A maker of 1U network switches needs a hot-swap mains power supply. Each switch takes two. A technician must be able to change either one from the front, one-handed, while the other carries the load. Nobody should be able to pull a module with its cord fitted. Air enters at the front and leaves into the switch; blue marks this direction on the switch's release points. The switch room is dry.

The bay is fixed. It is 41.2 mm high and 85.2 mm wide inside.
- **Depth:** the body may reach 220 mm behind the bay's face.
- **Latch:** one side wall has two windows 19 mm apart, with front edges 2 mm behind the face.
- **Key:** the other side wall carries a key 2 mm thick along its last 15 mm, 6.5 mm below mid-height.
- **Output:** a card-edge socket takes a 1.6 mm board with 2 × 13 contacts at 2.54 mm in a 35.56 mm slot. The board ends 225 mm behind the face, with its mid-plane 14.2 mm below mid-height and its centre 19.9 mm toward the key.

| Need | Target or limit |
|---|---|
| Yearly volume | 20,000 |
| Input | 100–240 V, 50/60 Hz, C13 cord |
| Output | 12 V ±5%, 25 A; ripple up to 120 mV |
| Mains dropout | 10 ms at full load |
| Surrounding air | 0–45 °C |
| Air temperature rise | up to 15 K at full load |
| Front | within 44 × 100 mm, up to 25 mm proud |
| Mass | up to 0.9 kg |
| Release | no tool, thumb force up to 20 N |
| Cord interlock | connectors 18–22 mm high block release |
| Outward pull | 80 N on grip, 50 N on cord |
| Shield contact round the mouth | every 40 mm or closer |
| Air openings | stop a 5 mm ball |
| Safety | IEC 62368-1, earthed case |

---

Positions are in mm from the middle of the case's front: x through the thickness, y to the rear, z across the width with the latch at +z.

**What the brief fixes**

1. **The body is 40 × 84 × 215.** This leaves 0.6 a side in the bay. The difficult fits are a fan in that thickness, and a cord, grip and release on one small face.
2. **Heat governs the inside.** I allow 40 W of loss at 100 V. In 45 °C air, a 15 K rise needs 40 / (1.11 × 1005 × 0.015) = 2.4 l/s.
3. **Handling loads are 80 N on the grip and 50 N on the cord.** I also allow a careless 50 N thumb push.

**Getting a 40 mm fan into a 40 mm case**

4. **The fan sits at the rear, beside the output.** At the front, a 40 mm fan would leave 44 of the 84 mm width. The handle, inlet and latch need about 50.
5. **Both broad skins are cut away round the fan.** Only 38.4 is free between them. Putting skins outside a 40 mm fan gives 41.6, which the bay refuses. A 38 mm fan with the same rim loses about 10% of its bore area. The chosen fan is 28 deep and rated at 18 CFM (8.5 l/s) free. I estimate 3 l/s through the case.
6. **The upper wall folds down as the fan's grille.** Its vents are 4.8 square. The cover's rear flap closes the other half of the rear, round the board's tongue. A film across the fan's flanges stops exhaust from returning.

**Case**

7. **An open channel and a cover, in 0.8 galvanised steel.** A closed tube would hide the board screws. The two skins weigh about 0.33 kg; each further 0.2 of thickness would add 0.08 kg.
8. **Screw heads in the side walls lie flush.** A 120° countersink for a 5.2 head over a 3.2 hole is 0.58 deep. At 90° it would be 1.0, deeper than the sheet.
9. **A separate collar carries the front.** Inlet, latch, bezel and handle can then be built on the bench. Its foot is riveted to the floor, so a pull cannot hinge the front plate open about its single bend.

**Latch and cord interlock**

10. **One stainless strip is both latch and spring.** A rigid lever would also work, but needs a pivot and a coil spring in the 8.8 between inlet and wall. The strip is 420 steel, 0.7 thick, hardened to 45 HRC.
11. **The barbs stand 2.5 proud.** Less the bay's 0.6 gap, they engage by 1.9. Pads 0.6 high on the opposite wall keep that gap from growing.
12. **Release force.** A plain strip 21 wide would move 15 × 47.25³ / (3 × 200,000 × 0.60) = 4.4 at the tab under 15 N. The narrower front and a slot bring this to an estimated 5.3, which sinks the barbs 0.3 below the wall's face. At the slot 11 of width remains, and the stress is 15 × 27.95 / 0.90 = 470 MPa. A notch in the collar stops the stroke.
13. **The cord blocks the tab.** The tab's underside is 11.5 from the inlet's axis. A connector 18 high leaves 2.5 of travel; release needs an estimated 3.7 at the tab's front edge. A connector 22 high still seats.

**Shielding and blind mating**

14. **Seven sprung contacts.** Three sit on each broad side at 32 pitch and one on the latch wall. A pad serves the key side.
15. **The main board is its own output plug.** Its 35.3 wide tongue enters the socket without a cable or second connector. A 16 long keyway admits the bay's key; an inverted module stops short of the socket.

**Power and heat**

16. **A boost stage feeds a resonant half bridge.** About 400 V on the bulk capacitor gives 400 / 2 × 2 / 32 = 12.5 V at the transformer's output, before losses. The 220 µF capacitor holds 17.6 J. A 10 ms dropout takes about 3.2 J and leaves 362 V. At the same ratio the loaded output would then sink to 11.8 × 362 / 400 = 10.7 V, under the 11.4 allowed. To make this up, the control lowers the stage's frequency as the capacitor sinks, which raises the gain. Up to 400 / 352 = 1.14 is needed, since a capacitor 20% under its rating is left with 352 V. With 47 nF in series the transformer resonates at 95 kHz, where its 60 µH has 36 Ω; 25 A at the output looks like 98 Ω from the primary. At 60 kHz, the lowest the control may go, the gain is 1 / √((1 − 1.50 × 60 / 360)² + (0.95 × 36 / 98)²) = 1.21. The core then carries 12.5 / (4 × 2 × 60,000 × 0.00014) = 0.19 T, and hot ferrite takes about 0.35. The control also ramps the output up slowly. At four times the rate an unloaded start would overshoot 12.3 V by 0.4 and peak at 12.7 V, over the 12.6 allowed. The overshoot follows the rate, so about 0.4 / 4 = 0.1 is left.
17. **One extrusion makes both heat sinks.** The primary one is 85 long with about 0.021 m² of surface and carries 15.5 W. Staying at 85 °C in 45 °C air needs 15.5 / (0.021 × 40) = 18 W/m²K, and more where the air has already warmed; whether the flow gives that has to be measured. A thermostat on it opens at 100 °C. A flap of the cover's liner turns air toward it.
18. **Mains separation.** Polyester film lies under the board and inside the cover. The board rule is 8 mm from mains to output. The standby transformer's pin rows are 11 apart.

**How the pieces are made at 20,000 a year**

- **Base, cover, collar:** progressive stamping; one sheet thickness, inner bend radius 0.8, corner reliefs.
- **Latch blade:** progressive stamping, tapped soft, then hardened and tumbled; bend radius 1.1.
- **Contact springs:** 0.05 stainless 301, blanked, slit and formed on a multi-slide.
- **Bezel, handle:** injection-moulded PC-ABS V0 with 1° draft; slides form the bezel's hook barbs.
- **Thumb tab:** blue PC-ABS, moulded over the blade.
- **Liners, fan seal:** self-adhesive PET, 0.25 thick, cut with steel-rule dies.
- **Heat sinks:** extruded 6063-T6, sawn, drilled and tapped.
- **Boards:** 1.6 FR4; four layers of 2 oz copper and hard gold fingers on the main one.
- **Bought:** C14 inlet, fan, power devices, wound parts, capacitor, lamps, clinch hardware, screws and rivets.

**Assembly, front end first**

1. Clinch seven standoffs and the earth stud into the base; clip in four springs.
2. On the bench, fit three springs, the inlet and the latch to the collar. Add the bezel with its lamps, then screw the handle on from behind.
3. Slide this front into the base until the bezel's hooks snap. Screw the blade to the wall and set five rivets.
4. Fit the earth lug between toothed washers and tighten its nut.
5. Lay in the floor liner. Put the finished board in tongue first, swing it down and screw it.
6. Slide the sealed fan in through the floor's cut-out and screw it to the grille. Plug the mains, fan and lamp leads into the board.
7. Stick the upper liner in the cover; fit the cover with five screws.
8. Test insulation, earth bond and output, then try the module in a gauge bay.

**Check against the brief**

| Target | Verdict |
|---|---|
| Volume | The processes suit 20,000 a year; tool capacity and assembly time have to be worked out |
| Bay, key, socket | Bay and key met: 40 × 84 body in 41.2 × 85.2; fan screw heads reach 217.6 of 220; keyway 2.4 wide for the 2 key. Socket open: the tongue ends at 225, but has only 0.08 free on one side of the slot and 0.18 on the other, and the board's screw holes alone give 0.1 each way. The tolerances must be added up and the socket's float asked of the buyer |
| Input | C14 fitted; about 340 / 100 = 3.4 A at 100 V; range to be tested |
| Output | To be tested. Estimated 12.3 V falling to 11.8 V at 25 A, ripple about 0.1 V. Unloaded start-up peaks at an estimated 12.4 V with the slow ramp |
| Dropout | To be tested. 352 to 362 V left after 10 ms, which needs a gain of up to 1.14; estimated 1.21 available at 25 A |
| 0–45 °C, air rise | To be tested; about 12 K at 3 l/s |
| Front | Met: 42 × 90 within 44 × 100, 21.5 proud of 25 allowed |
| Mass | 0.74 kg nominal, perhaps 0.79; to be weighed |
| Release | No tool; estimated 15 N, to be tested with one hand |
| Swap under load | Not shown: what keeps a dead or starting module from dragging down the other's 12 V has to be worked out, then tested |
| Cord interlock | 2.5 of travel left against 3.7 needed; to be tested |
| Pulls | To be tested, chiefly the snaps and screwed joints |
| Shield contact | To be tested: 32 at most between contacts if the key-side pad touches, 60 round that side if it does not |
| Air openings | Met: 4.8 at most, against a 5 ball |
| Safety | To be tested |

**Trade-offs I accept**

- A connector 16 high only just blocks the tab, and a slimmer one may not. The buyer still has to say whether such cords can turn up.
- Nothing retains the cord.
- The key side has a plain pad instead of a spring, so it relies on the latch-side spring to press it against the bay. This stays open: if the pad doesn't touch, a spring must replace it, as 60 misses the 40 allowed.
- An overload on the small standby output also stops the main output.
- The case is not sealed against dust or water.

design.py (build123d, millimetres) builds the pieces and their assembly, and ends with product, the parts list, where each made piece names the folder of its shop programs. Its other words: bodies: what moves as one, the first standing still; joins: how the copies of a body hold; joints: a tree, each at 0 in the pose drawn; stops: copies that meet at the end of a range; cables: drawn only; order: each copy with the way it comes from, and how far; show: about six seconds of the product at work; stands: false if it is held, hung or bolted down; mounted: what a wall, door or bench holds; part_of: the larger machine; limbs: a latch, tab or flap that bends as part of its piece; yearly: how many are made in a year; spec: the ratings, loads, sizes and flows of such a product; turn: leaves its place by turning; tools: tool points with their payload. Part 1 of 2:

FILE: design.py
import math

from build123d import *

# Case pieces share one origin, the middle of the case's front: x through its thickness, y to the rear.

# Case
T, BEND = 0.8, 0.8  # sheet and inner bend radius
HX, HZ, LENGTH = 20, 42, 215
IX, IZ = HX - T, HZ - T  # inside of the skins
WALL_X = 18.6  # free edge of the base's walls
COLLAR_L, SEAM = 20.3, 0.3
FLANGE_X, RELIEF = 11, 1.2  # edge of the flanges inside the walls; width of bend reliefs
SCREW_X, SCREW_YS = 14.7, (34, 178)  # cover screws
RIVET_X, RIVET_Y = 15.5, 16
FOOT_ZS, FOOT_L = (-36.5, 36.5), 9.5  # the collar's foot on the floor takes the pull of handle and cord
FOOT_RIVET_Y, FOOT_RIVET_ZS = 5.5, (22, 10, -10)
M3, M3_HEAD, M3_CLEAR, SINK_ANGLE, THREAD_COLLAR = 3, 5.2, 3.2, 120, 0.9
RIVET_D, RIVET_HOLE, RIVET_HEAD = 2.4, 2.5, 4.2
PEEP_AT, PEEP_R = (4.5, 160), 3.2  # half-round hole in the upper wall
VENT, VENT_PITCH, FRONT_VENT, FRONT_VENT_PITCH = 4.8, 5.8, (4.6, 3.6), 5.45  # the front vents stand in line with the louvres
DRIVER_NOTCH_R = 6.3  # lets a screwdriver past the collar
PAD_D, PAD_H, PAD_YS, PAD_Z = 4, 0.6, (15, 170), 22  # pads on the lower wall and floor take up the bay's play against latch and springs
KEY_XS, KEY_L = (-7.7, -5.3), 16  # keyway for a tab of the bay: upside down, the module stops before its fingers touch anything
REAR_GAP, REAR_SCREW = 0.3, (10, -5)  # the rear wall closes round the board's tongue, and holds the foot of the fan's grille

# EMI springs: a bay with 0.6 of play a side presses them in by 1, with 2 N each
SPRING_T, SPRING_W, SPRING_SLIT = 0.05, 9, 0.3
SPRING_Y, SPRING_PITCH = 12.5, 32
BRIDGE, SLOT_W, SLOT_L = 7, 2, 10  # each spring wraps the bridge between two slots
SPRING_FLANK, SPRING_CROWN, SPRING_HOOK = 40, 5, 1.7  # degrees, radius, length; the stroke draws a hook back by 1.1

# Latch: the barbs engage the bay by 1.9; 15 N and 5.3 mm at the tab sink them 0.3 under the wall's face
BLADE_T, BLADE_BEND = 0.7, 1.1  # strip and inner bend radius
BLADE_END, BLADE_W, BLADE_NECK, BLADE_NOSE = 44, 21, 15.8, 14
BLADE_SCREW_X, BLADE_SCREW_Y = 5, 39.5  # into tapped collars of the blade
CRANK_Y, BLADE_TIP = -5.6, -13.4
BARB_X, BARB_H, BARB_YS = 9.5, 2.5, (2.3, 4.5, 9.3)  # catch face, start and foot of the ramp
LATCH_ROOT, LATCH_SWING = 36.5, 5.5  # where the screws' grip ends, and the degrees from there to the stop
TAB_W, TAB_T, TAB_Z, TAB_YS = 16, 3.2, 35.6, (-15, -6.5)
TAB_Y = sum(TAB_YS) / 2

# Bezel and handle
BEZEL_HX, BEZEL_TOP, BEZEL_FOOT = 21, 44, -46
FACE_EDGE, FACE_MID, FACE_WALL, RIM, DRAFT = -5.6, -3.6, 1.5, 1.7, 1
LOUVRE_Z, LOUVRE_PITCH, LOUVRE_H = -32.9, 4.5, 3.2
LOUVRE_LS = [32] * 5 + [29, 29, 20.4, 20.4, 29]  # shorter between the handle's legs
LOUVRE_MID = LOUVRE_Z + (len(LOUVRE_LS) - 1) * LOUVRE_PITCH / 2
LABEL_Z, LABEL_SIZE = -39.5, (35, 7.8)
HOOKS = [(-14.3, 1), (14.3, 1), (-6, -1), (6, -1)]  # x and wall
HOOK_W, HOOK_T, HOOK_BARB, HOOK_NOTCH = 3.8, 1.2, 0.7, 2
WINDOW_Y, WINDOW_W, WINDOW_L = 7, 4.6, 3
HANDLE_HX, HANDLE_H, HANDLE_WALL = 18.7, 18.5, 2.6
HANDLE_EDGE, HANDLE_MID = -19, -21.5
BOSS_X, BOSS_D = 14.4, 6  # the handle is screwed through the bezel to the collar
LAMP_AT, LAMP_Z = [(-1.5, -2.7), (13, -3.3)], -38.6  # each lamp stops against a ledge behind its window
LAMP_W, LAMP_H, LAMP_PLAY, LAMP_LEDGE = 2, 5, 0.15, 0.2

# Inlet: IEC 60320 C14, snap-in, its face level with the bezel's. It lies low, in the place of the top louvre,
# so that a connector's grip 22.5 high passes under the tab and seats
INLET_Z, INLET_CUT, INLET_FLANGE = 22.5, (27.5, 20), (30.5, 22.5, 3.4)
RECESS_W, RECESS_H, RECESS_FLOOR, INLET_BACK, TAG_L = 24.25, 16.3, 13.1, 14.6, 4
LINE_PINS, EARTH_PIN = [(-7, INLET_Z - 2), (7, INLET_Z - 2)], (0, INLET_Z + 2)

# Protective earth: a stud of its own in a raised seat of the floor, which a socket reaches with the cover off
EARTH_STUD, STUD_D, STUD_L, SEAT_D, SEAT_H = (26.5, -2), 4, 8, 10, 0.7
WASHER_D, WASHER_HOLE, WASHER_T, LUG_T, LUG_L = 8, 4.3, 0.5, 0.8, 11

# Fan 40 x 40 x 28, holes on a 32 square
FAN_S, FAN_T, FAN_P, FAN_FLANGE, FAN_BORE, FAN_HUB = 40, 28, 32, 4, 37.6, 22
FAN_Z, FAN_Y = IZ - BEND - FAN_S / 2, LENGTH - T
CUT_Y, CUT_Z = FAN_Y - FAN_T - 0.4, FAN_Z - FAN_S / 2 - 0.4  # both skins are cut away round it
REAR_CORNER, FAN_CORNER, FAN_LIP = FAN_Y - T - BEND - RELIEF, 4, 3  # the upper wall turns a lip down over the fan's corner

# Boards, in their own plane: u to the rear, v up
PCB_T, STANDOFF_D, STANDOFF_L, LINER_T, LINER_HV = 1.6, 4.2, 5, 0.25, 39.5
BOARD_X = -HX + STANDOFF_L
BOARD_FRONT, BOARD_REAR, BOARD_HV, EARTH_NOTCH = 20.8, 185, 37.5, 12.4
TONGUE_W, TONGUE_END = 35.3, 225  # for a card-edge socket of 2 x 13 contacts at 2.54, whose slot is 35.56 long
TONGUE_V = TONGUE_W - BOARD_HV
BOARD_SCREWS = [(24.8, -17), (24.8, 33.5), (155.5, 33.5), (153, -33.5), (196, -33.5), (24.8, -33.5), (91, 16.5)]
MAINS_PLUG, FAN_PLUG, LAMP_PLUG = (33, 22), (191, -6), (182, -33.5)
CARD_U, CARD_V, CARD_L, CARD_H, HEADER_H = 57, 33.2, 51, 24, 3.5
HEADER_US = [3 + 2.54 * k for k in (*range(13), 15, 16)]  # a gap before the high-side pins
HEADER_NETS = "PUMP VINS RN G1 PG VS LINE GL IS FB EN VA PG HB GH"
BAFFLE_U, BAFFLE_V, BAFFLE_H = 109.5, 18, 19  # a flap of the cover's liner turns the air into the primary heat sink
LINER_BEND, LINER_SLOT, SEAL_W, SEAL_L = 0.5, 3, 38, 25.4
# One extrusion for both heat sinks. The primary one has 0.021 m2 for 15.5 W: at 45 C and 100 V it runs at 85 C, the boost MOSFET at 110
SINK_WEB, SINK_W, SINK_FOOT, SINK_FIN, SINK_PITCH, SINK_FINS = 4.5, 14, 4.9, 1, 3.6, 7
SINK_EAVES, SINK_EAVES_W, SINK_REBATE = 3, 5.5, (1, 2)  # the top fins run on over the devices; the foot stands back from their pads
SINK_SCREW_H, SINK_FOOT_Y, SINK_FOOT_END = 17, -7.5, 6
# Heat sinks: middle of the device face, turn, length, and the devices along it
SINKS = {"Primary heat sink": ((83.5, -23.5), 0, 85, {"D1": -25.5, "Q1": -9, "D2": 2, "Q2": 13, "Q3": 26, "SW1": 37}),
         "Secondary heat sink": ((171, 14), 180, 24, {"Q4": 6, "Q5": -6})}
# Transformers: bobbin's length, core's width, height, core's depth. The cores stand on bobbins 2 high
TRANSFORMERS, BOBBIN_H = {"T1": (32, 32, 25, 21), "T2": (15, 17, 14, 5)}, 2
TO220_PINS = [(2.54, 2.8), (0, 6.6), (-2.54, 2.8)]  # the middle leg is cranked out for creepage
# Large parts: piece, diameter of its leads, their places
LARGE = {"D1": ("Bridge rectifier", 1.1, [(x, 2.8) for x in (7.62, 2.54, -2.54, -7.62)]),
         "D2": ("Boost diode", 1, TO220_PINS[::2]),
         "SW1": ("Thermostat", 1, TO220_PINS[::2]),
         "Q1": ("Boost MOSFET", 1, TO220_PINS),
         **{ref: ("Primary MOSFET", 1, TO220_PINS) for ref in ("Q2", "Q3")},
         **{ref: ("Rectifier MOSFET", 1, TO220_PINS) for ref in ("Q4", "Q5")},
         "L1": ("Filter choke", 0.8, [(4, 6), (4, -6), (-4, 6), (-4, -6)]),
         "L2": ("Boost choke", 1, [(-6, 5), (6, -5)]),
         "C1": ("Bulk capacitor", 1.6, [(0, -5), (0, 5)]),
         "T1": ("Transformer", 1.4, [(-14, -10), (-14, 10), *[(14, 5 * k - 12.5) for k in range(6)]]),
         "T2": ("Standby transformer", 0.7, [*[(-5.5, 4.5 * k - 6.75) for k in range(4)], (5.5, -4.5), (5.5, 4.5)]),
         "J5": ("Card header", 0.7, [(u, -4) for u in HEADER_US])}
LEAD_L, LEAD_PLAY, DEVICE_TAB = 3, 0.3, 3.4
SINK_AT = {name: Location(at, turn) for name, (at, turn, _, _) in SINKS.items()}
LARGE_AT = {"L1": Pos(43, -3), "L2": Pos(76, -5), "C1": Pos(107, 2), "T1": Pos(141, -1), "T2": Pos(141, 27), "J5": Pos(CARD_U, CARD_V),
            **{ref: SINK_AT[name] * Pos(x, 0) for name, sink in SINKS.items() for ref, x in sink[3].items()}}
SINK_FEET = {name: [SINK_AT[name] * Pos(s * (sink[2] / 2 - SINK_FOOT_END), SINK_FOOT_Y) for s in (-1, 1)] for name, sink in SINKS.items()}

CUT, UP = Mode.SUBTRACT, (Align.CENTER, Align.CENTER, Align.MIN)


def across(y):
    """The x-z plane at y; it faces the front."""
    return Plane.XZ.offset(-y)


def on_wall(x, y, side, depth=0):
    return Plane((x, y, side * (HZ - depth)), (1, 0, 0), (0, 0, side)).location


def on_floor(y, z):
    return Plane((-HX, y, z), (0, 1, 0), (-1, 0, 0)).location


COVER_SCREWS = [(SCREW_X, y, side) for y in SCREW_YS for side in (1, -1)]
BLADE_SCREWS = [(s * BLADE_SCREW_X, BLADE_SCREW_Y, 1) for s in (-1, 1)]
WALL_RIVETS = [on_wall(RIVET_X, RIVET_Y, side) for side in (1, -1)]
FLOOR_RIVETS = [on_floor(FOOT_RIVET_Y, z) for z in FOOT_RIVET_ZS]
COLLAR_SPRINGS = [Plane.YZ.offset(HX).location * Pos(SPRING_Y, k * SPRING_PITCH) for k in (1, 0, -1)]
WALL_SPRING = on_wall(0, SPRING_Y, 1) * Rot(0, 0, 90)
FLOOR_SPRINGS = [on_floor(SPRING_Y, k * SPRING_PITCH) for k in (1, 0, -1)]
FAN_SCREWS = [(x * FAN_P / 2, FAN_Z + z * FAN_P / 2) for x in (-1, 1) for z in (-1, 1)]
REAR_SEAT = Plane((REAR_SCREW[0], LENGTH, REAR_SCREW[1]), (1, 0, 0), (0, 1, 0)).location
PADS = [*[on_wall(0, y, -1) for y in PAD_YS], *[on_floor(y, s * PAD_Z) for y in PAD_YS for s in (-1, 1)]]
EARTH_SEAT = Plane.YZ.offset(-IX).location * Pos(EARTH_STUD)


def block(xs, ys, zs, mode=Mode.ADD):
    """A box between two values on each axis."""
    with Locations(tuple(sum(span) / 2 for span in (xs, ys, zs))):
        Box(*(abs(a - b) for a, b in (xs, ys, zs)), mode=mode)


def folded(corners, t=T, bend=BEND):
    """The section of a strip that is bent at right angles, from the corners of its outer skin."""
    points = [Vector(p) for p in corners]
    ways = [(b - a).normalized() for a, b in zip(points, points[1:])]
    inward = [ways[0].cross(ways[1]).cross(way) for way in ways]
    with BuildSketch(mode=Mode.PRIVATE) as section:
        with BuildLine():
            for inset in (0, t):
                last = points[0] + inward[0] * inset
                for k, corner in enumerate(points[1:-1]):
                    line = Line(last, corner - ways[k] * (bend + t) + inward[k] * inset)
                    last = corner + ways[k + 1] * (bend + t) + inward[k + 1] * inset
                    TangentArc(line @ 1, last, tangent=ways[k])
                Line(last, points[-1] + inward[-1] * inset)
            for end in (0, -1):
                Line(points[end], points[end] + inward[end] * t)
        make_face()
    return section.sketch


def spring_slots(seats):
    with Locations(*seats), GridLocations(BRIDGE + SLOT_W, 0, 2, 1):
        Box(SLOT_W, SLOT_L, 3 * T, mode=CUT)


def countersinks(seats, hole, head):
    with Locations(*seats):
        CounterSinkHole(hole / 2, head / 2, 2 * T, SINK_ANGLE)


def emboss(seats, d, h):
    for depth, mode in ((0, Mode.ADD), (T, CUT)):
        with Locations(*seats), Locations((0, 0, -depth)):
            Cone(d / 2 + h, d / 2, h, align=UP, mode=mode)


def tapped_collars(seats, t):
    """Extruded inward from a sheet whose outside the seats lie on."""
    with Locations(*seats), Locations((0, 0, -t - THREAD_COLLAR)):
        Cylinder((M3 + t) / 2, THREAD_COLLAR, align=UP)
        Cylinder(M3 / 2, THREAD_COLLAR + t, align=UP, mode=CUT)


def vents(y, middle_z, size, pitch, count, loaded):
    """A field of vents that keeps clear of the loaded places."""
    spots = [(p.position.X, middle_z + p.position.Y) for p in GridLocations(*pitch, *count).local_locations]
    with BuildSketch(mode=Mode.PRIVATE) as field:
        with Locations(*[p for p in spots if all(math.dist(p, s) > VENT_PITCH - 0.4 for s in loaded)]):
            RectangleRounded(*size, T / 2)
    extrude(across(y) * field.sketch, amount=-T, mode=CUT)


def make_base():
    rear_x, past_bend = HX - 0.2, T + BEND + 0.5
    with BuildPart() as base:
        with BuildSketch(across(0)):
            add(folded([(WALL_X, HZ), (-HX, HZ), (-HX, -HZ), (WALL_X, -HZ)]))
        extrude(amount=-FAN_Y)
        block((-HX, HX), (CUT_Y, LENGTH), (CUT_Z, HZ), CUT)
        block((past_bend - HX, WALL_X), (CUT_Y, CUT_Y + RELIEF), (IZ, HZ))
        with BuildSketch(Plane.YZ):  # the upper wall runs on over the fan and folds down as its grille
            add(folded([(CUT_Y + RELIEF, HZ), (LENGTH, HZ), (LENGTH, FAN_Z - FAN_S / 2)]))
        extrude(amount=rear_x, both=True)
        block((HX - past_bend, HX), (CUT_Y, REAR_CORNER + RELIEF), (IZ, HZ), CUT)
        with BuildSketch(across(CUT_Y + RELIEF)):
            add(folded([(HX - past_bend, HZ), (HX, HZ), (HX, HZ - FAN_LIP)]))
        extrude(amount=CUT_Y + RELIEF - REAR_CORNER)
        vents(FAN_Y, FAN_Z, (VENT, VENT), (VENT_PITCH, VENT_PITCH), (6, 6), FAN_SCREWS)
        with BuildSketch(across(FAN_Y)):
            with Locations(REAR_SCREW):
                RectangleRounded(2 * M3_HEAD, 2 * (FAN_Z - FAN_S / 2 - REAR_SCREW[1] + 1), 1)
        extrude(amount=-T)
        with BuildSketch(across(FAN_Y)), Locations(*FAN_SCREWS):
            Circle(4.3 / 2)
        extrude(amount=-T, mode=CUT)
        block((-HX, past_bend - HX), (REAR_CORNER, FAN_Y), (-HZ, CUT_Z), CUT)
        with BuildSketch(Plane.XY.offset(CUT_Z)):  # a lip of the floor closes the rear under the board
            add(folded([(-HX, REAR_CORNER), (-HX, FAN_Y), (BOARD_X - REAR_GAP, FAN_Y)]))
        extrude(amount=past_bend - HZ - CUT_Z)
        block(KEY_XS, (LENGTH - KEY_L, LENGTH), (-HZ, -IZ), CUT)
        emboss(PADS, PAD_D, PAD_H)
        emboss([EARTH_SEAT], SEAT_D, SEAT_H)
        with BuildSketch(Plane.YZ.offset(-HX)):
            with Locations(*BOARD_SCREWS):
                Circle(STANDOFF_D / 2)
            with Locations(EARTH_STUD):
                Circle(STUD_D / 2)
        extrude(amount=T + SEAT_H, mode=CUT)
        with BuildSketch(Plane.XY.offset(IZ)):
            with Locations(*[(s * (BARB_X - 0.2), 0) for s in (-1, 1)]):
                Rectangle(2.4, 10.9, align=(Align.CENTER, Align.MIN))  # slots for the barbs, open to the front
            with Locations(PEEP_AT):
                Circle(PEEP_R)
                Rectangle(PEEP_R, 2 * PEEP_R, align=(Align.MAX, Align.CENTER), mode=CUT)
        extrude(amount=T, mode=CUT)
        with Locations(*[on_wall(x, WINDOW_Y, side) for x, side in HOOKS]):
            Box(WINDOW_W, WINDOW_L, 3 * T, mode=CUT)
        spring_slots([WALL_SPRING, *FLOOR_SPRINGS])
        countersinks([REAR_SEAT, *[on_wall(*screw) for screw in COVER_SCREWS + BLADE_SCREWS]], M3_CLEAR, M3_HEAD)
        countersinks(WALL_RIVETS + FLOOR_RIVETS, RIVET_HOLE, RIVET_HEAD)
    return base.part


def make_cover():
    past_bend, rear = T + BEND + 0.5, (FAN_Y - T, FAN_Y)
    with BuildPart() as cover:
        with BuildSketch(across(COLLAR_L + SEAM)):
            add(folded([(FLANGE_X, IZ), (HX, IZ), (HX, -IZ), (FLANGE_X, -IZ)]))
        extrude(amount=COLLAR_L + SEAM - REAR_CORNER)
        block((0, HX), (CUT_Y, LENGTH), (CUT_Z, HZ), CUT)
        with BuildSketch(Plane.XY.offset(CUT_Z)):  # closes the rear beside the fan, round the tongue and the bay's key
            add(folded([(HX, REAR_CORNER), (HX, FAN_Y), (BOARD_X, FAN_Y)]))
        extrude(amount=past_bend - IZ - CUT_Z)
        block((BOARD_X, HX - past_bend), rear, (0.2 - IZ, CUT_Z))
        block((BOARD_X, BOARD_X + PCB_T + REAR_GAP), rear, (-BOARD_HV - REAR_GAP, TONGUE_V + REAR_GAP), CUT)
        block(KEY_XS, rear, (-IZ, 2.5 - IZ), CUT)
        tapped_collars([REAR_SEAT * Pos(0, 0, -T), *[on_wall(*screw, depth=T) for screw in COVER_SCREWS]], T)
    return cover.part


def make_collar():
    edge, corner, (low, high) = IZ - T, T + BEND + RELIEF, FOOT_ZS
    stop = IZ - BLADE_T - LATCH_ROOT * math.tan(math.radians(LATCH_SWING))
    screws = [(s * BOSS_X, 0) for s in (-1, 1)]
    with BuildPart() as collar:
        with BuildSketch(across(corner)):
            add(folded([(FLANGE_X, IZ), (HX, IZ), (HX, -IZ), (FLANGE_X, -IZ)]))
        extrude(amount=corner - COLLAR_L)
        block((0, HOOKS[1][0] + WINDOW_W / 2), (0, RIVET_Y - 4.5), (-HZ, HZ), CUT)  # room for the bezel's hooks
        with BuildSketch():
            add(folded([(HX, corner), (HX, 0), (0, 0)]))
        extrude(amount=IZ - T - BEND - 0.5, both=True)
        block((0.1 - IX, HX - T - BEND - 0.5), (0, T), (-edge, edge))  # the front plate
        block((-HX, T + BEND + 0.5 - IX), (0, T), (low - RELIEF, high + RELIEF), CUT)
        with BuildSketch(Plane.XY.offset(low)):
            add(folded([(0, 0), (-IX, 0), (-IX, FOOT_L)]))
        extrude(amount=high - low)
        with Locations(*FLOOR_SPRINGS):
            Box(2 * BRIDGE, SLOT_L + 1, 6 * T, mode=CUT)  # room for the floor's springs
        with BuildSketch(across(0)):
            with Locations((0, INLET_Z)):
                RectangleRounded(*INLET_CUT, 2)
            with Locations((0, HZ)):
                Rectangle(BLADE_NOSE + 1, 2 * (HZ - stop))  # its floor stops the latch
            with Locations(*[(x, side * edge) for x, side in HOOKS]):
                Rectangle(WINDOW_W, 3)
            with Locations(*[(x, LAMP_Z - 1) for x, _ in LAMP_AT]):
                Rectangle(LAMP_W + 2.6, LAMP_H + 2.6)
            with Locations(*screws):
                Circle(M3_CLEAR / 2)
        extrude(amount=-T, mode=CUT)
        vents(0, LOUVRE_MID, FRONT_VENT, (FRONT_VENT_PITCH, LOUVRE_PITCH), (6, len(LOUVRE_LS)), screws)
        spring_slots(COLLAR_SPRINGS)
        with Locations(*WALL_RIVETS, *FLOOR_RIVETS):
            Hole(RIVET_HOLE / 2, 3 * T)
        with Locations(Plane.YZ.offset(HX).location * Pos(BOARD_SCREWS[0])):
            Hole(DRIVER_NOTCH_R, T)
    return collar.part


def make_spring():
    """An arch along x that hooks under both edges of a bridge, whose outside is z = 0."""
    r, a = T / 2, math.radians(SPRING_FLANK)
    knee = (BRIDGE / 2 + r * math.sin(a), r * math.cos(a) - r)
    apex = knee[1] + knee[0] * math.tan(a)
    with BuildPart() as spring:
        with BuildSketch(Plane.XZ):
            with BuildLine():
                FilletPolyline((-knee[0], knee[1]), (0, apex), knee, radius=SPRING_CROWN)
                for s in (-1, 1):
                    ThreePointArc((s * knee[0], knee[1]), (s * (BRIDGE / 2 + r), -r), (s * BRIDGE / 2, -T))
                    Line((s * BRIDGE / 2, -T), (s * (BRIDGE / 2 - SPRING_HOOK), -T))
                offset(amount=SPRING_T, side=Side.LEFT)
            make_face()
        extrude(amount=SPRING_W / 2, both=True)
        with BuildSketch():
            Rectangle(BRIDGE - 0.2, SPRING_SLIT)  # parts the arch into two leaves
        extrude(amount=apex, mode=CUT)
    return spring.part

def make_blade():
    t, (catch, ramp, foot) = BLADE_T, BARB_YS
    with BuildPart() as blade:
        with BuildSketch(Plane.YZ):
            add(folded([(catch, IZ), (CRANK_Y, IZ), (CRANK_Y, TAB_Z + 2)], t, BLADE_BEND))
            add(folded([(CRANK_Y + t, TAB_Z + 2), (CRANK_Y + t, TAB_Z - t / 2), (BLADE_TIP, TAB_Z - t / 2)], t, BLADE_BEND))
        extrude(amount=BLADE_NOSE / 2, both=True)
        with BuildSketch(Plane.XY.offset(IZ)) as plan:
            half = [(BLADE_NOSE / 2, catch - 1.3), (BLADE_NECK / 2, catch), (BLADE_NECK / 2, foot + 0.6), (BLADE_W / 2, foot + 2.4), (BLADE_W / 2, BLADE_END)]
            Polygon(*half, *[(-x, y) for x, y in half[::-1]], align=None)
            fillet(plan.vertices().group_by(Axis.Y)[-1], 2)
            with Locations((0, SPRING_Y + BRIDGE / 2)):
                RectangleRounded(SLOT_L, 2 * SPRING_HOOK + 1, 1, mode=CUT)  # the EMI spring's rear hook slips here; the blade bears on its front hook
        extrude(amount=-t)
        tapped_collars([on_wall(*screw, depth=T) for screw in BLADE_SCREWS], t)
        for s in (1, -1):
            with BuildSketch(across(catch)):
                add(folded([(s * BLADE_NECK / 2, IZ - t), (s * (BARB_X + t / 2), IZ - t), (s * (BARB_X + t / 2), HZ + BARB_H)], t, BLADE_BEND))
            extrude(amount=catch - foot)
        with BuildSketch(Plane.YZ):
            Polygon((ramp, HZ + BARB_H), (foot, HZ - 0.3), (foot, HZ + BARB_H), align=None)  # the ramps start under the wall's face
        extrude(amount=HX, both=True, mode=CUT)
        with Locations((0, TAB_Y, TAB_Z)), GridLocations(8, 0, 2, 1):
            Cylinder(1.25, 2 * t, mode=CUT)  # the tab's plastic keys through these
    return blade.part


def make_tab():
    with BuildPart() as tab:
        with BuildSketch(Plane.XY.offset(TAB_Z)) as plan:
            with Locations((0, TAB_Y)):
                Rectangle(TAB_W, TAB_YS[1] - TAB_YS[0])
            fillet(plan.vertices().group_by(Axis.Y)[0], 1.8)
            fillet(plan.vertices().group_by(Axis.Y)[-1], 0.7)
        extrude(amount=TAB_T / 2, both=True)
        fillet(tab.edges().filter_by(Plane.XY), 0.4)
        with BuildSketch(Plane.XY.offset(TAB_Z + TAB_T / 2)), Locations((0, TAB_Y)):
            RectangleRounded(TAB_W - 3, TAB_YS[1] - TAB_YS[0] - 2.4, 1)
        extrude(amount=-0.2, taper=45, mode=CUT)  # thumb dish
        for s in (1, -1):  # left by the pins that hold the blade in the mould
            with Locations(Plane((0, TAB_Y, TAB_Z + s * BLADE_T / 2), z_dir=(0, 0, s))):
                Cylinder(1, TAB_T, align=UP, mode=CUT)
        add(make_blade(), mode=CUT)
    return tab.part


def sides(part):
    """The faces that lie along the pull of the moulds."""
    return part.faces().filter_by(Plane.XZ, reverse=True)


def behind_arc(half, edge, mid):
    """All that lies behind a face which curves across x, from y = mid at its middle to y = edge at x = half."""
    with BuildPart(mode=Mode.PRIVATE) as room:
        with BuildSketch(Plane.XY.offset(-2 * HZ), Plane.XY.offset(2 * HZ)):
            with BuildLine():
                Spline((-half, edge), (0, mid), (half, edge))
                Polyline((half, edge), (half, 1), (-half, 1), (-half, edge))
            make_face()
        loft()
    return room.part


def bezel_body(inset, wall):
    """The bezel's outside; or, set in by its rim and its wall, the hollow behind it."""
    with BuildPart(mode=Mode.PRIVATE) as body:
        with BuildSketch(across(0)), Locations((0, (BEZEL_TOP + BEZEL_FOOT) / 2)):
            RectangleRounded(2 * (BEZEL_HX - inset), BEZEL_TOP - BEZEL_FOOT - 2 * inset, 0.8)
        extrude(amount=-FACE_EDGE)
        draft(sides(body), across(0), DRAFT)
        add(behind_arc(BEZEL_HX, FACE_EDGE + wall, FACE_MID + wall), mode=Mode.INTERSECT)
    return body.part


def handle_roots(grow):
    """Where the handle's legs and their screw bosses stand."""
    for s in (-1, 1):
        with Locations((s * (HANDLE_HX - HANDLE_WALL / 2), 0)):
            RectangleRounded(HANDLE_WALL + 2 * grow, HANDLE_H + 2 * grow, 0.1 + grow)
        with Locations((s * BOSS_X, 0)):
            Circle(BOSS_D / 2 + grow)


def bezel_openings():
    """The mouth for the inlet's flange and the latch, and the louvres."""
    with BuildPart(mode=Mode.PRIVATE) as openings:
        with BuildSketch(across(FACE_EDGE)):
            with Locations((0, INLET_Z)):
                RectangleRounded(INLET_FLANGE[0] + 0.6, INLET_FLANGE[1] + 0.6, 2.3)
            with Locations((0, IZ + 0.4)):
                RectangleRounded(TAB_W + 0.6, 13, 0.6, align=(Align.CENTER, Align.MAX))
            for k, length in enumerate(LOUVRE_LS):
                with Locations((0, LOUVRE_Z + k * LOUVRE_PITCH)):
                    RectangleRounded(length, LOUVRE_H, 0.6)
        extrude(amount=FACE_EDGE, taper=DRAFT)
    return openings.part


def lamp_seats():
    with BuildPart(mode=Mode.PRIVATE) as seats:
        for x, y in LAMP_AT:
            with BuildSketch(across(0)), Locations((x, LAMP_Z)):
                Rectangle(LAMP_W + LAMP_PLAY, LAMP_H + LAMP_PLAY)
            extrude(amount=-y)
    return seats.part


def make_bezel():
    hollow = bezel_body(RIM, FACE_WALL)
    catch, tip, hook_z = WINDOW_Y - WINDOW_L / 2 + 0.1, WINDOW_Y + WINDOW_L / 2 - 0.2, IZ - 0.1 - HOOK_T / 2
    bosses, lamps = [(s * BOSS_X, 0) for s in (-1, 1)], [(x, LAMP_Z) for x, _ in LAMP_AT]
    with BuildPart() as inside:  # ribs, bosses, lamp sleeves and the pads under the handle
        with BuildSketch(across(0)):
            with Locations(*[(s * FRONT_VENT_PITCH, LOUVRE_MID) for s in (-1, 1)]):
                Rectangle(1, len(LOUVRE_LS) * LOUVRE_PITCH)
            with Locations(*[(s * (BOSS_X + 1.5), 0) for s in (-1, 1)]):
                SlotOverall(BOSS_D + 3, BOSS_D)
            with Locations(*lamps):
                Rectangle(LAMP_W + 2, LAMP_H + 2)
        extrude(amount=-FACE_EDGE, taper=-DRAFT)
        with BuildSketch(across(FACE_MID + FACE_WALL)):
            handle_roots(0.8)
        extrude(amount=-FACE_EDGE)
        for x, side in HOOKS:
            block((x - HOOK_W / 2 - 0.1, x + HOOK_W / 2 + 0.1), (FACE_EDGE, -HOOK_NOTCH), (side * (hook_z - HOOK_T / 2), side * 2 * HZ))
        add(hollow, mode=Mode.INTERSECT)
    with BuildPart() as label:  # shallow recess for the lamps' legend
        with BuildSketch(across(0)), Locations((0, LABEL_Z)):
            RectangleRounded(*LABEL_SIZE, 1)
        extrude(amount=-FACE_EDGE)
        add(behind_arc(BEZEL_HX, FACE_EDGE + 0.3, FACE_MID + 0.3), mode=CUT)
    with BuildPart() as bezel:
        add(bezel_body(0, 0))
        fillet(bezel.faces().filter_by(GeomType.BSPLINE)[0].edges(), 0.5)
        add([hollow, label.part, bezel_openings()], mode=CUT)
        add(inside.part)
        with BuildSketch(across(FACE_MID)):
            handle_roots(0.15)
        extrude(amount=-FACE_EDGE, mode=CUT)
        with BuildSketch(across(0)):
            with Locations(*bosses):
                Circle(M3_CLEAR / 2)
            with Locations(*lamps):
                Rectangle(LAMP_W - 2 * LAMP_LEDGE, LAMP_H - 2 * LAMP_LEDGE)
        extrude(amount=-FACE_EDGE, mode=CUT)
        add(lamp_seats(), mode=CUT)
        for x, side in HOOKS:
            block((x - HOOK_W / 2 - 0.1, x + HOOK_W / 2 + 0.1), (-HOOK_NOTCH, 0), (side * IZ, side * 2 * HZ), CUT)  # the mould's slide passes here
            with BuildSketch(across(-HOOK_NOTCH)), Locations((x, side * hook_z)):
                Rectangle(HOOK_W, HOOK_T)
            extrude(amount=-HOOK_NOTCH - tip, taper=0.6)
            with BuildSketch(Plane.YZ.offset(x)):
                Polygon(*[(y, side * (hook_z + z)) for y, z in ((catch, 0), (tip, 0), (tip, 0.4), (catch + 0.6, HOOK_T / 2 + HOOK_BARB), (catch, HOOK_T / 2 + HOOK_BARB))][::side], align=None)
            extrude(amount=HOOK_W / 2 - 0.2, both=True)
    return bezel.part


def handle_body():
    """The handle before its loop is cored out."""
    with BuildPart(mode=Mode.PRIVATE) as body:
        with BuildSketch(across(FACE_MID)):
            Rectangle(2 * HANDLE_HX, HANDLE_H)
        extrude(amount=-HANDLE_MID)
        draft(sides(body), across(FACE_MID), DRAFT)
        add(behind_arc(HANDLE_HX, HANDLE_EDGE, HANDLE_MID), mode=Mode.INTERSECT)
        fillet(body.edges().filter_by(lambda e: e.center().Y < FACE_MID - 1 and abs(e.center().Z) < 1), 3)
        fillet([e for e in body.edges() if e.center().Y < FACE_MID - 1 and abs(e.center().Z) > HANDLE_H / 3], 1.3)
    return body.part


def make_handle():
    inner = HANDLE_HX - HANDLE_WALL
    with BuildPart() as loop:
        with BuildSketch(across(FACE_MID)):
            Rectangle(2 * inner, 2 * HANDLE_H)
        extrude(amount=-HANDLE_MID)
        draft(sides(loop), across(FACE_MID), DRAFT)
        add(behind_arc(HANDLE_HX, HANDLE_EDGE + HANDLE_WALL + 0.3, HANDLE_MID + HANDLE_WALL), mode=Mode.INTERSECT)
        fillet(loop.edges().filter_by(lambda e: e.center().Y < FACE_MID - 1 and abs(e.center().Z) < 1), 1)
        with Locations(across(FACE_MID)), GridLocations(2 * BOSS_X, 0, 2, 1):
            Cone(BOSS_D / 2, BOSS_D / 2 + 0.2, FACE_MID - HANDLE_MID, align=UP, mode=CUT)  # screw bosses
    with BuildPart() as handle:
        add(handle_body())
        add(loop.part, mode=CUT)
        with Locations(across(FACE_MID)), GridLocations(2 * BOSS_X, 0, 2, 1):
            Cone(1.2, 1.05, 13, align=UP, mode=CUT)  # pilots for 2.9 tapping screws
    return handle.part


def liner_outline():
    """Insulating film in the board's plane."""
    with Locations((BOARD_FRONT + 0.2, 0)):
        RectangleRounded(BOARD_REAR - BOARD_FRONT, 2 * LINER_HV, 1, align=(Align.MIN, Align.CENTER))


def make_floor_liner():
    with BuildPart() as liner:
        with BuildSketch():
            liner_outline()
            for (u, v), d in [(EARTH_STUD, EARTH_NOTCH), *[(at, STANDOFF_D + 1.2) for at in BOARD_SCREWS]]:
                opened = 6 * (u < 2 * BOARD_FRONT)  # the front holes are open to the edge
                with Locations((u - opened / 2, v)):
                    SlotOverall(d + opened, d, mode=CUT)
        extrude(amount=LINER_T)
    return liner.part


def make_cover_liner():
    t, root = LINER_T, BAFFLE_U - LINER_T - LINER_BEND - 1
    with BuildPart() as liner:
        with BuildSketch():
            liner_outline()
        extrude(amount=t)
        block((root, BAFFLE_U + BAFFLE_H + LINER_SLOT), (BAFFLE_V - LINER_SLOT, HZ), (0, t), CUT)
        with BuildSketch(across(BAFFLE_V)):
            add(folded([(root, t), (BAFFLE_U, t), (BAFFLE_U, t - BAFFLE_H)], t, LINER_BEND))
        extrude(amount=BAFFLE_V - LINER_HV)
    return liner.part


def make_fan_seal():
    """Film across the fan's flanges: it keeps outside air from entering by the fan's open corners."""
    with BuildPart() as seal:
        with BuildSketch():
            RectangleRounded(SEAL_W, SEAL_L, 1)
        extrude(amount=LINER_T)
    return seal.part


def board_outline():
    u, top, bottom = (EARTH_STUD[k] + s * EARTH_NOTCH / 2 for k, s in ((0, 1), (1, 1), (1, -1)))
    return [(BOARD_FRONT, -BOARD_HV), (TONGUE_END, -BOARD_HV), (TONGUE_END, TONGUE_V), (BOARD_REAR, TONGUE_V), (BOARD_REAR, BOARD_HV), (BOARD_FRONT, BOARD_HV),
            (BOARD_FRONT, top), (u, top), (u, bottom), (BOARD_FRONT, bottom)]


def make_main_board():
    with BuildPart() as board:
        with BuildSketch() as plan:
            Polygon(*board_outline(), align=None)
            fillet(plan.vertices(), 1)
            with Locations(*BOARD_SCREWS, *[foot for feet in SINK_FEET.values() for foot in feet]):
                Circle(M3_CLEAR / 2, mode=CUT)
            for ref, (_, d, pins) in LARGE.items():
                with Locations(LARGE_AT[ref]), Locations(*pins):
                    Circle((d + LEAD_PLAY) / 2, mode=CUT)
        extrude(amount=PCB_T)
    return board.part


def make_control_board():
    with BuildPart() as card:
        with BuildSketch():
            Rectangle(CARD_L, CARD_H, align=Align.MIN)
            with Locations(*[(u, HEADER_H) for u in HEADER_US]):
                Circle((LARGE["J5"][1] + LEAD_PLAY) / 2, mode=CUT)
        extrude(amount=PCB_T)
    return card.part


def make_sink(name):
    """An extruded comb along x."""
    _, _, length, devices = SINKS[name]
    top = SINK_FOOT + SINK_FINS * SINK_PITCH
    with BuildPart() as sink:
        with BuildSketch(Plane.YZ) as comb:
            Rectangle(SINK_W, top, align=(Align.MAX, Align.MIN))
            Rectangle(*SINK_REBATE, align=(Align.MAX, Align.MIN), mode=CUT)
            with Locations(*[(-SINK_WEB, SINK_FOOT + k * SINK_PITCH) for k in range(SINK_FINS)]):
                Rectangle(SINK_W, SINK_PITCH - SINK_FIN, align=(Align.MAX, Align.MIN), mode=CUT)
            with Locations(*[(0, top - k * SINK_PITCH) for k in range(SINK_EAVES)]):
                Rectangle(SINK_EAVES_W, SINK_FIN, align=(Align.MIN, Align.MAX))
            fillet(comb.vertices(), 0.4)
        extrude(amount=length / 2, both=True)
        with BuildSketch(Plane.XZ), Locations(*[(x, SINK_SCREW_H) for x in devices.values()]):
            Circle(M3 / 2)
        extrude(amount=SINK_WEB + 1, mode=CUT)
        with BuildSketch(), Locations((0, SINK_FOOT_Y)), GridLocations(length - 2 * SINK_FOOT_END, 0, 2, 1):
            Circle(M3 / 2)
        extrude(amount=SINK_FOOT, mode=CUT)
    return sink.part


def make_primary_sink():
    return make_sink("Primary heat sink")


def make_secondary_sink():
    return make_sink("Secondary heat sink")


# Bought parts. Those on the main board stand on its top face, z = 0
def leads(ref, top):
    _, d, pins = LARGE[ref]
    with Locations(*[(x, y, -LEAD_L) for x, y in pins]):
        Cylinder(d / 2, LEAD_L + top, align=UP)


def make_power_device(ref):
    """An insulated TO-220F or GBU package, with its back at y = 0."""
    width, foot, top = (22, 2.5, 21) if ref == "D1" else (10.2, 4.4, 20.3)
    with BuildPart() as device:
        block((-width / 2, width / 2), (0, DEVICE_TAB), (foot, top))
        if ref != "D1":
            block((-width / 2, width / 2), (0, 4.7), (foot, SINK_SCREW_H - 3.4))
        with Locations(Plane.XZ.location * Pos(0, SINK_SCREW_H)):
            Hole(M3_CLEAR / 2, 5)
        leads(ref, foot + 1)
        for x, y in LARGE[ref][2]:
            if y > DEVICE_TAB:
                block((x - 0.6, x + 0.6), (4, y + 0.6), (foot + 0.5, foot + 1.1))
    return device.part


def make_choke(ref, d, width):
    """A wound ring, upright on a base plate, with its axis along y."""
    pins = LARGE[ref][2]
    with BuildPart() as choke:
        with BuildSketch(Plane.XY.offset(1 + d / 2)), Locations((0.34 * d, 0)):
            RectangleRounded(0.32 * d, width, 0.13 * d)
        revolve(axis=Axis((0, 0, 1 + d / 2), (0, 1, 0)))
        Box(2 * max(x for x, _ in pins) + 4, 2 * max(y for _, y in pins) + 4, 2, align=UP)
        leads(ref, 1)
    return choke.part


def make_transformer(ref):
    """A ferrite core round an upright winding, on a bobbin with two rows of pins."""
    length, width, height, depth = TRANSFORMERS[ref]
    with BuildPart() as transformer:
        Box(length, width - 1, BOBBIN_H, align=UP)
        with Locations((0, 0, BOBBIN_H)):
            Box(depth, width, height - BOBBIN_H, align=UP)
        with Locations((0, 0, (BOBBIN_H + height) / 2)):
            Box(length, 0.84 * width, 0.62 * height, mode=CUT)
            Cylinder(0.39 * min(length + 1, width), 0.62 * height)
        leads(ref, 1)
    return transformer.part


def make_bulk_capacitor():
    with BuildPart() as can:
        Cylinder(15, 25, align=UP)  # leaves 7 free over its vent
        fillet(can.edges().filter_by(GeomType.CIRCLE), 1)
        leads("C1", 1)
    return can.part


def make_card_header():
    d, reach = LARGE["J5"][1], LARGE["J5"][2][0][1]
    with BuildPart() as header:
        block((HEADER_US[0] - 1.27, HEADER_US[-1] + 1.27), (-2.5, 0), (0, HEADER_H + 1.27))
        leads("J5", HEADER_H)
        with Locations(*[Plane((u, reach - d, HEADER_H), z_dir=(0, 1, 0)) for u in HEADER_US]):
            Cylinder(d / 2 + 0.01, LEAD_L - reach + d, align=UP)
    return header.part


def make_inlet():
    w, h = RECESS_W / 2, RECESS_H / 2
    with BuildPart() as inlet:
        with BuildSketch(across(0)), Locations((0, INLET_Z)):
            RectangleRounded(*INLET_FLANGE[:2], 2)
        extrude(amount=INLET_FLANGE[2])
        with BuildSketch(across(0)), Locations((0, INLET_Z)):
            RectangleRounded(INLET_CUT[0] - 0.2, INLET_CUT[1] - 0.2, 2.2)
        extrude(amount=-INLET_BACK)
        with BuildSketch(across(RECESS_FLOOR)), Locations((0, INLET_Z)):
            Polygon((-w, -h), (w, -h), (w, h - 5), (w - 5, h), (5 - w, h), (-w, h - 5), align=None)  # keyed on the earth side
        extrude(amount=RECESS_FLOOR + INLET_FLANGE[2], mode=CUT)
        with BuildSketch(across(RECESS_FLOOR)), Locations(*LINE_PINS, EARTH_PIN):
            Rectangle(2, 4)
        extrude(amount=RECESS_FLOOR - INLET_BACK, mode=CUT)
        for s in (-1, 1):  # snaps behind the panel
            with BuildSketch(Plane.XY.offset(INLET_Z)):
                Polygon(*[(s * (INLET_CUT[0] / 2 + x), T + y) for x, y in ((-0.5, 0.05), (0.7, 0.05), (-0.5, 7))][::s], align=None)
            extrude(amount=4, both=True)
    return inlet.part


def make_inlet_pin(length):
    with BuildPart() as pin:
        block((-1, 1), (RECESS_FLOOR - length, INLET_BACK), (-2, 2))
        chamfer(pin.faces().sort_by(Axis.Y)[0].edges(), 0.5)
        block((-0.4, 0.4), (INLET_BACK, INLET_BACK + TAG_L), (-2, 2))  # solder tag
    return pin.part


def make_fan_frame():
    """The outlet face, with the motor's struts, lies on z = 0."""
    with BuildPart() as frame:
        Cylinder(FAN_S / 2 + 0.7, FAN_T, align=UP)
        Box(FAN_S, FAN_S, FAN_T, align=UP, mode=Mode.INTERSECT)
        with BuildSketch(Plane.XY, Plane.XY.offset(FAN_T - FAN_FLANGE)):
            RectangleRounded(FAN_S, FAN_S, FAN_CORNER)
            with GridLocations(FAN_P, FAN_P, 2, 2):
                Circle(3.4 / 2, mode=CUT)
        extrude(amount=FAN_FLANGE)
        Cylinder(FAN_BORE / 2, FAN_T, align=UP, mode=CUT)
        with BuildSketch():
            Circle(FAN_HUB / 2)
            with PolarLocations((FAN_HUB + FAN_BORE) / 4, 3, -90):
                Rectangle((FAN_BORE - FAN_HUB) / 2 + 1, 2.5)
        extrude(amount=2.5)
    return frame.part


def make_fan_rotor():
    low, high = 2.9, FAN_T - 1
    with BuildPart() as blade:
        for k in range(3):
            with BuildSketch(Plane.XY.offset(low + 4 + 9 * k).rotated((0, 0, 32 * k))), Locations((FAN_HUB / 2 - 1, 0)):
                Rectangle((FAN_BORE - FAN_HUB) / 2 + 0.4, 1.6, align=(Align.MIN, Align.CENTER))
        loft()
    with BuildPart() as rotor:
        with Locations((0, 0, low)):
            Cylinder(FAN_HUB / 2, high - low, align=UP)
        fillet(rotor.edges().group_by(Axis.Z)[-1], 2)
        with PolarLocations(0, 5):
            add(blade.part)
    return rotor.part


def make_lamp():
    with BuildPart() as lamp:
        Box(LAMP_W, 7, LAMP_H, align=(Align.CENTER, Align.MIN, Align.CENTER))
        for s in (-1, 1):
            block((-0.25, 0.25), (7, 10), (s * 1.02, s * 1.52))
    return lamp.part


def make_screw(d, length, head, height, countersunk=False, lobular=False):
    """It bears on z = 0, or lies flush with it if countersunk."""
    if countersunk:
        top, side = 0, [(head / 2, 0), (d / 2, (d - head) / 2 / math.tan(math.radians(SINK_ANGLE / 2)))]
    else:
        top, side = height, [(0.3 * head, height), (head / 2, 0.45 * height), (head / 2, 0), (d / 2, 0)]
    with BuildPart() as screw:
        with BuildSketch(Plane.XZ):
            Polygon(*[(0, top), *side, (d / 2, 0.35 - length), (d / 2 - 0.35, -length), (0, -length)][::-1], align=None)
        revolve(axis=Axis.Z)
        if lobular:
            with BuildSketch(Plane.XY.offset(top)):
                RegularPolygon(1.4, 6)  # T10 socket
            extrude(amount=-1.3, mode=CUT)
        else:
            with BuildSketch(Plane.XZ, Plane.YZ):
                Polygon((-0.5 * d, top), (-0.15 * d, top - 0.45 * d), (0.15 * d, top - 0.45 * d), (0.5 * d, top), align=None)
            extrude(amount=0.1 * d, both=True, mode=CUT)
    return screw.part


def make_rivet():
    """A countersunk blind rivet, as set in two sheets."""
    r, grip = RIVET_D / 2, 2 * T
    with BuildPart() as rivet:
        with BuildSketch(Plane.XZ):
            cone = (RIVET_HEAD / 2 - r) / math.tan(math.radians(SINK_ANGLE / 2))
            Polygon((0, -1), (0, -grip - 1.8), (r, -grip - 1.8), (1.7, -grip - 0.7), (1.7, -grip), (r, -grip), (r, -cone), (RIVET_HEAD / 2, 0), (0.65, 0), (0.65, -1), align=None)
        revolve(axis=Axis.Z)
    return rivet.part

def make_standoff():
    with BuildPart() as standoff:
        Cylinder(STANDOFF_D / 2, STANDOFF_L, align=UP)
        Cylinder(STANDOFF_D / 2 + 0.045, T, align=UP)
        Hole(M3 / 2, STANDOFF_L)
    return standoff.part


def make_stud():
    """Its head lies under z = 0, in the hollow of the seat."""
    with BuildPart() as stud:
        Cylinder(STUD_D / 2, STUD_L, align=UP)
        Cylinder(STUD_D / 2 + 0.045, T, align=UP)  # ribs that sink into the sheet
        Cylinder(3.4, 0.6, align=(Align.CENTER, Align.CENTER, Align.MAX))
    return stud.part


def make_nut():
    with BuildPart() as nut:
        with BuildSketch():
            RegularPolygon(7 / 2, 6, major_radius=False)
            Circle(STUD_D / 2, mode=CUT)
        extrude(amount=3.2)
    return nut.part


def make_washer():
    with BuildPart() as washer:
        Cylinder(WASHER_D / 2, WASHER_T, align=UP)
        Hole(WASHER_HOLE / 2, WASHER_T)
    return washer.part


def make_earth_lug():
    with BuildPart() as lug:
        Cylinder(WASHER_D / 2, LUG_T, align=UP)
        block((4 - LUG_L, 0), (-1.4, 1.4), (0, LUG_T))
        with Locations(Plane((-LUG_L, 0, 1.65), z_dir=(1, 0, 0))):
            Cylinder(1.65, 4.8, align=UP)
        Hole(WASHER_HOLE / 2, LUG_T)
    return lug.part


# Places
MIDDLE = -BEZEL_FOOT
CASE = Pos(0, 0, MIDDLE)
FLAT = CASE * Plane.YZ.location  # u, v and height over the case's middle plane
BOARD_TOP = BOARD_X + PCB_T
BOARD = FLAT * Pos(0, 0, BOARD_TOP)
FAN = CASE * Plane((0, FAN_Y, FAN_Z), (1, 0, 0), (0, -1, 0)).location
EARTH = CASE * EARTH_SEAT * Pos(0, 0, SEAT_H)

if __name__ == "__main__":
    spring, case_screw, m3x6 = make_spring(), make_screw(M3, 4, M3_HEAD, 0, True), make_screw(M3, 6, 5.6, 2.4)
    line_pin, lamp, rivet, standoff = make_inlet_pin(12), make_lamp(), make_rivet(), make_standoff()
    mosfet, m3x8, washer = make_power_device("Q1"), make_screw(M3, 8, 5.6, 2.4), make_washer()
    handle_screw, fan_screw = make_screw(2.9, 12, 5.5, 2.4, lobular=True), make_screw(4, 5, 7, 2.6)
    assembly = Compound(children=[
        CASE * make_base(),  # Base-1
        CASE * make_cover(),  # Cover-1
        CASE * make_collar(),  # Collar-1
        CASE * make_bezel(),  # Bezel-1
        CASE * make_handle(),  # Handle-1
        CASE * make_blade(),  # Latch blade-1
        CASE * make_tab(),  # Thumb tab-1
        *[CASE * seat * spring for seat in (*COLLAR_SPRINGS, WALL_SPRING, *FLOOR_SPRINGS)],  # EMI spring
        *[CASE * seat * case_screw for seat in (*[on_wall(*at) for at in BLADE_SCREWS + COVER_SCREWS], REAR_SEAT)],  # Case screw
        *[CASE * seat * rivet for seat in WALL_RIVETS + FLOOR_RIVETS],  # Rivet
        *[CASE * Pos(s * BOSS_X, T, 0) * Rot(-90, 0, 0) * handle_screw for s in (-1, 1)],  # Handle screw
        CASE * make_inlet(),  # Inlet-1
        *[CASE * Pos(x, 0, z) * line_pin for x, z in LINE_PINS],  # Inlet line pin
        CASE * Pos(EARTH_PIN[0], 0, EARTH_PIN[1]) * make_inlet_pin(15),  # Inlet earth pin-1
        CASE * Pos(*LAMP_AT[0], LAMP_Z) * lamp,  # OK lamp-1
        CASE * Pos(*LAMP_AT[1], LAMP_Z) * lamp,  # Fault lamp-1
        *[FLAT * Pos(u, v, -HX) * standoff for u, v in BOARD_SCREWS],  # Standoff
        EARTH * Pos(0, 0, -T) * make_stud(),  # Earth stud-1
        *[EARTH * Pos(0, 0, z) * washer for z in (0, WASHER_T + LUG_T)],  # Toothed washer
        EARTH * Pos(0, 0, WASHER_T) * make_earth_lug(),  # Earth lug-1
        EARTH * Pos(0, 0, 2 * WASHER_T + LUG_T) * make_nut(),  # Earth nut-1
        FLAT * Pos(0, 0, -IX) * make_floor_liner(),  # Floor liner-1
        FLAT * Pos(0, 0, IX - LINER_T) * make_cover_liner(),  # Cover liner-1
        BOARD * Pos(0, 0, -PCB_T) * make_main_board(),  # Main board-1
        *[BOARD * Pos(at) * m3x6 for at in BOARD_SCREWS],  # Board screw
        BOARD * Pos(CARD_U, CARD_V + PCB_T) * Rot(90, 0, 0) * make_control_board(),  # Control board-1
        BOARD * LARGE_AT["J5"] * make_card_header(),  # Card header-1
        BOARD * SINK_AT["Primary heat sink"] * make_primary_sink(),  # Primary heat sink-1
        BOARD * SINK_AT["Secondary heat sink"] * make_secondary_sink(),  # Secondary heat sink-1
        *[BOARD * foot * Pos(0, 0, -PCB_T) * Rot(180, 0, 0) * m3x6 for feet in SINK_FEET.values() for foot in feet],  # Sink screw
        BOARD * LARGE_AT["D1"] * make_power_device("D1"),  # Bridge rectifier-1
        BOARD * LARGE_AT["D2"] * make_power_device("D2"),  # Boost diode-1
        BOARD * LARGE_AT["SW1"] * make_power_device("SW1"),  # Thermostat-1
        BOARD * LARGE_AT["Q1"] * mosfet,  # Boost MOSFET-1
        *[BOARD * LARGE_AT[ref] * mosfet for ref in ("Q2", "Q3")],  # Primary MOSFET
        *[BOARD * LARGE_AT[ref] * mosfet for ref in ("Q4", "Q5")],  # Rectifier MOSFET
        *[BOARD * LARGE_AT[ref] * Pos(0, DEVICE_TAB, SINK_SCREW_H) * Rot(-90, 0, 0) * m3x8 for sink in SINKS.values() for ref in sink[3]],  # Device screw
        BOARD * LARGE_AT["L1"] * make_choke("L1", 22, 11),  # Filter choke-1
        BOARD * LARGE_AT["L2"] * make_choke("L2", 27, 14),  # Boost choke-1
        BOARD * LARGE_AT["C1"] * make_bulk_capacitor(),  # Bulk capacitor-1
        BOARD * LARGE_AT["T1"] * make_transformer("T1"),  # Transformer-1
        BOARD * LARGE_AT["T2"] * make_transformer("T2"),  # Standby transformer-1
        FAN * make_fan_frame(),  # Fan frame-1
        FAN * make_fan_rotor(),  # Fan rotor-1
        FAN * Pos(0, -FAN_S / 2, FAN_T - SEAL_L / 2) * Rot(90, 0, 0) * make_fan_seal(),  # Fan seal-1
        *[CASE * Pos(x, LENGTH, z) * Rot(-90, 0, 0) * fan_screw for x, z in FAN_SCREWS],  # Fan screw
    ])


def copies(name, first, last):
    return [f"{name}-{k}" for k in range(first, last + 1)]


def made(folder, material, finish, **more):
    return {"folder": folder, "material": material, "finish": finish, **more}


def bought(name, material, finish, grams, **more):
    return {"bought": name, "material": material, "finish": finish, "grams": grams, **more}


def thread(d, pitch, start, end, male=True):
    return [{"male": male, "d": d, "pitch": pitch, "from": [0, 0, start], "to": [0, 0, end]}]


def wire(d, finish, *points):
    """A lead through (x, y, z, direction) in the case's coordinates."""
    return {"d": d, "finish": finish, "through": [["case", [x, y, z + MIDDLE], way] for x, y, z, way in points]}


def put(names, way, travel):
    return {"put": names, "from": way, "travel": travel}


def clip_in(names, seat):
    """A spring's front end is hooked into its slot; then it swings down and is spread until its rear end snaps in."""
    at = Plane(CASE * seat)
    return {"put": names, "turn": {"at": list(at.from_local_coords((-BRIDGE / 2, 0, -T / 2))), "axis": list(-at.y_dir), "angle": 15}, "path": [[0, -SPRING_HOOK - 0.1, 0], list(at.z_dir * 10)]}


RIGHT, LEFT, REAR, FRONT, ABOVE, BELOW = [1, 0, 0], [-1, 0, 0], [0, 1, 0], [0, -1, 0], [0, 0, 1], [0, 0, -1]
SHEET, PLASTIC, TAG_Y = "galvanised steel DX51D", "PC-ABS V0", INLET_BACK + TAG_L
INLET = "IEC appliance inlet C14, 10 A 250 V, snap-in, 0.8 mm panel, solder tags"
FAN_UNIT = "axial fan 40 x 40 x 28, 12 V 4 W, 18 CFM 200 Pa, ball bearings, PWM"
PRIMARY_DEVICES = ["Bridge rectifier-1", "Boost MOSFET-1", "Boost diode-1", *copies("Primary MOSFET", 1, 2), "Thermostat-1"]
CLINCHED = [*copies("Standoff", 1, len(BOARD_SCREWS)), "Earth stud-1"]
STANDING_PARTS = ["Filter choke-1", "Boost choke-1", "Bulk capacitor-1", "Transformer-1", "Standby transformer-1"]

product = {
    "name": "Hot-swap 300 W switch power supply",
    "yearly": 20000,
    "part_of": "1U network switch", "stands": False, "mounted": ["Base-1"],  # the bay holds it all round, and by the barbs
    "pieces": {
        "Base": made("base", SHEET, "zinc steel"),
        "Cover": made("cover", SHEET, "zinc steel"),
        "Collar": made("collar", SHEET, "zinc steel"),
        "Bezel": made("bezel", PLASTIC, "black plastic"),
        "Handle": made("handle", PLASTIC, "black plastic"),
        "Latch blade": made("latch_blade", "stainless steel 420", "stainless steel"),  # hardened to 45 HRC after forming
        "Thumb tab": made("thumb_tab", PLASTIC, "#1a8cf0 plastic"),
        "EMI spring": made("emi_spring", "stainless spring steel 301", "stainless steel", flexible=True),
        "Floor liner": made("floor_liner", "PET", "black plastic"),  # liners and seal are a flame-retardant, self-adhesive grade
        "Cover liner": made("cover_liner", "PET", "black plastic"),
        "Fan seal": made("fan_seal", "PET", "black plastic"),
        "Main board": made("main_board", "FR4", "green plastic"),
        "Control board": made("control_board", "FR4", "green plastic"),
        "Primary heat sink": made("primary_sink", "aluminium 6063-T6", "aluminium"),
        "Secondary heat sink": made("secondary_sink", "aluminium 6063-T6", "aluminium"),
        "Inlet": bought(INLET, "PA6 V0", "black plastic", 6),
        "Inlet line pin": bought(INLET, "brass", "nickel", 1),
        "Inlet earth pin": bought(INLET, "brass", "nickel", 1.2),
        "Fan frame": bought(FAN_UNIT, "pbt, glass-filled", "black plastic", 25),
        "Fan rotor": bought(FAN_UNIT, "pbt, glass-filled", "black plastic", 20),
        "OK lamp": bought("LED 2 x 5 rectangular, green, 2.1 V 5 mA", "epoxy", "clear", 0.2),
        "Fault lamp": bought("LED 2 x 5 rectangular, amber, 2 V 5 mA", "epoxy", "clear", 0.2),
        "Bridge rectifier": bought("bridge rectifier GBU8J, 600 V 8 A, 6 W loss", "epoxy", "black plastic", 4),
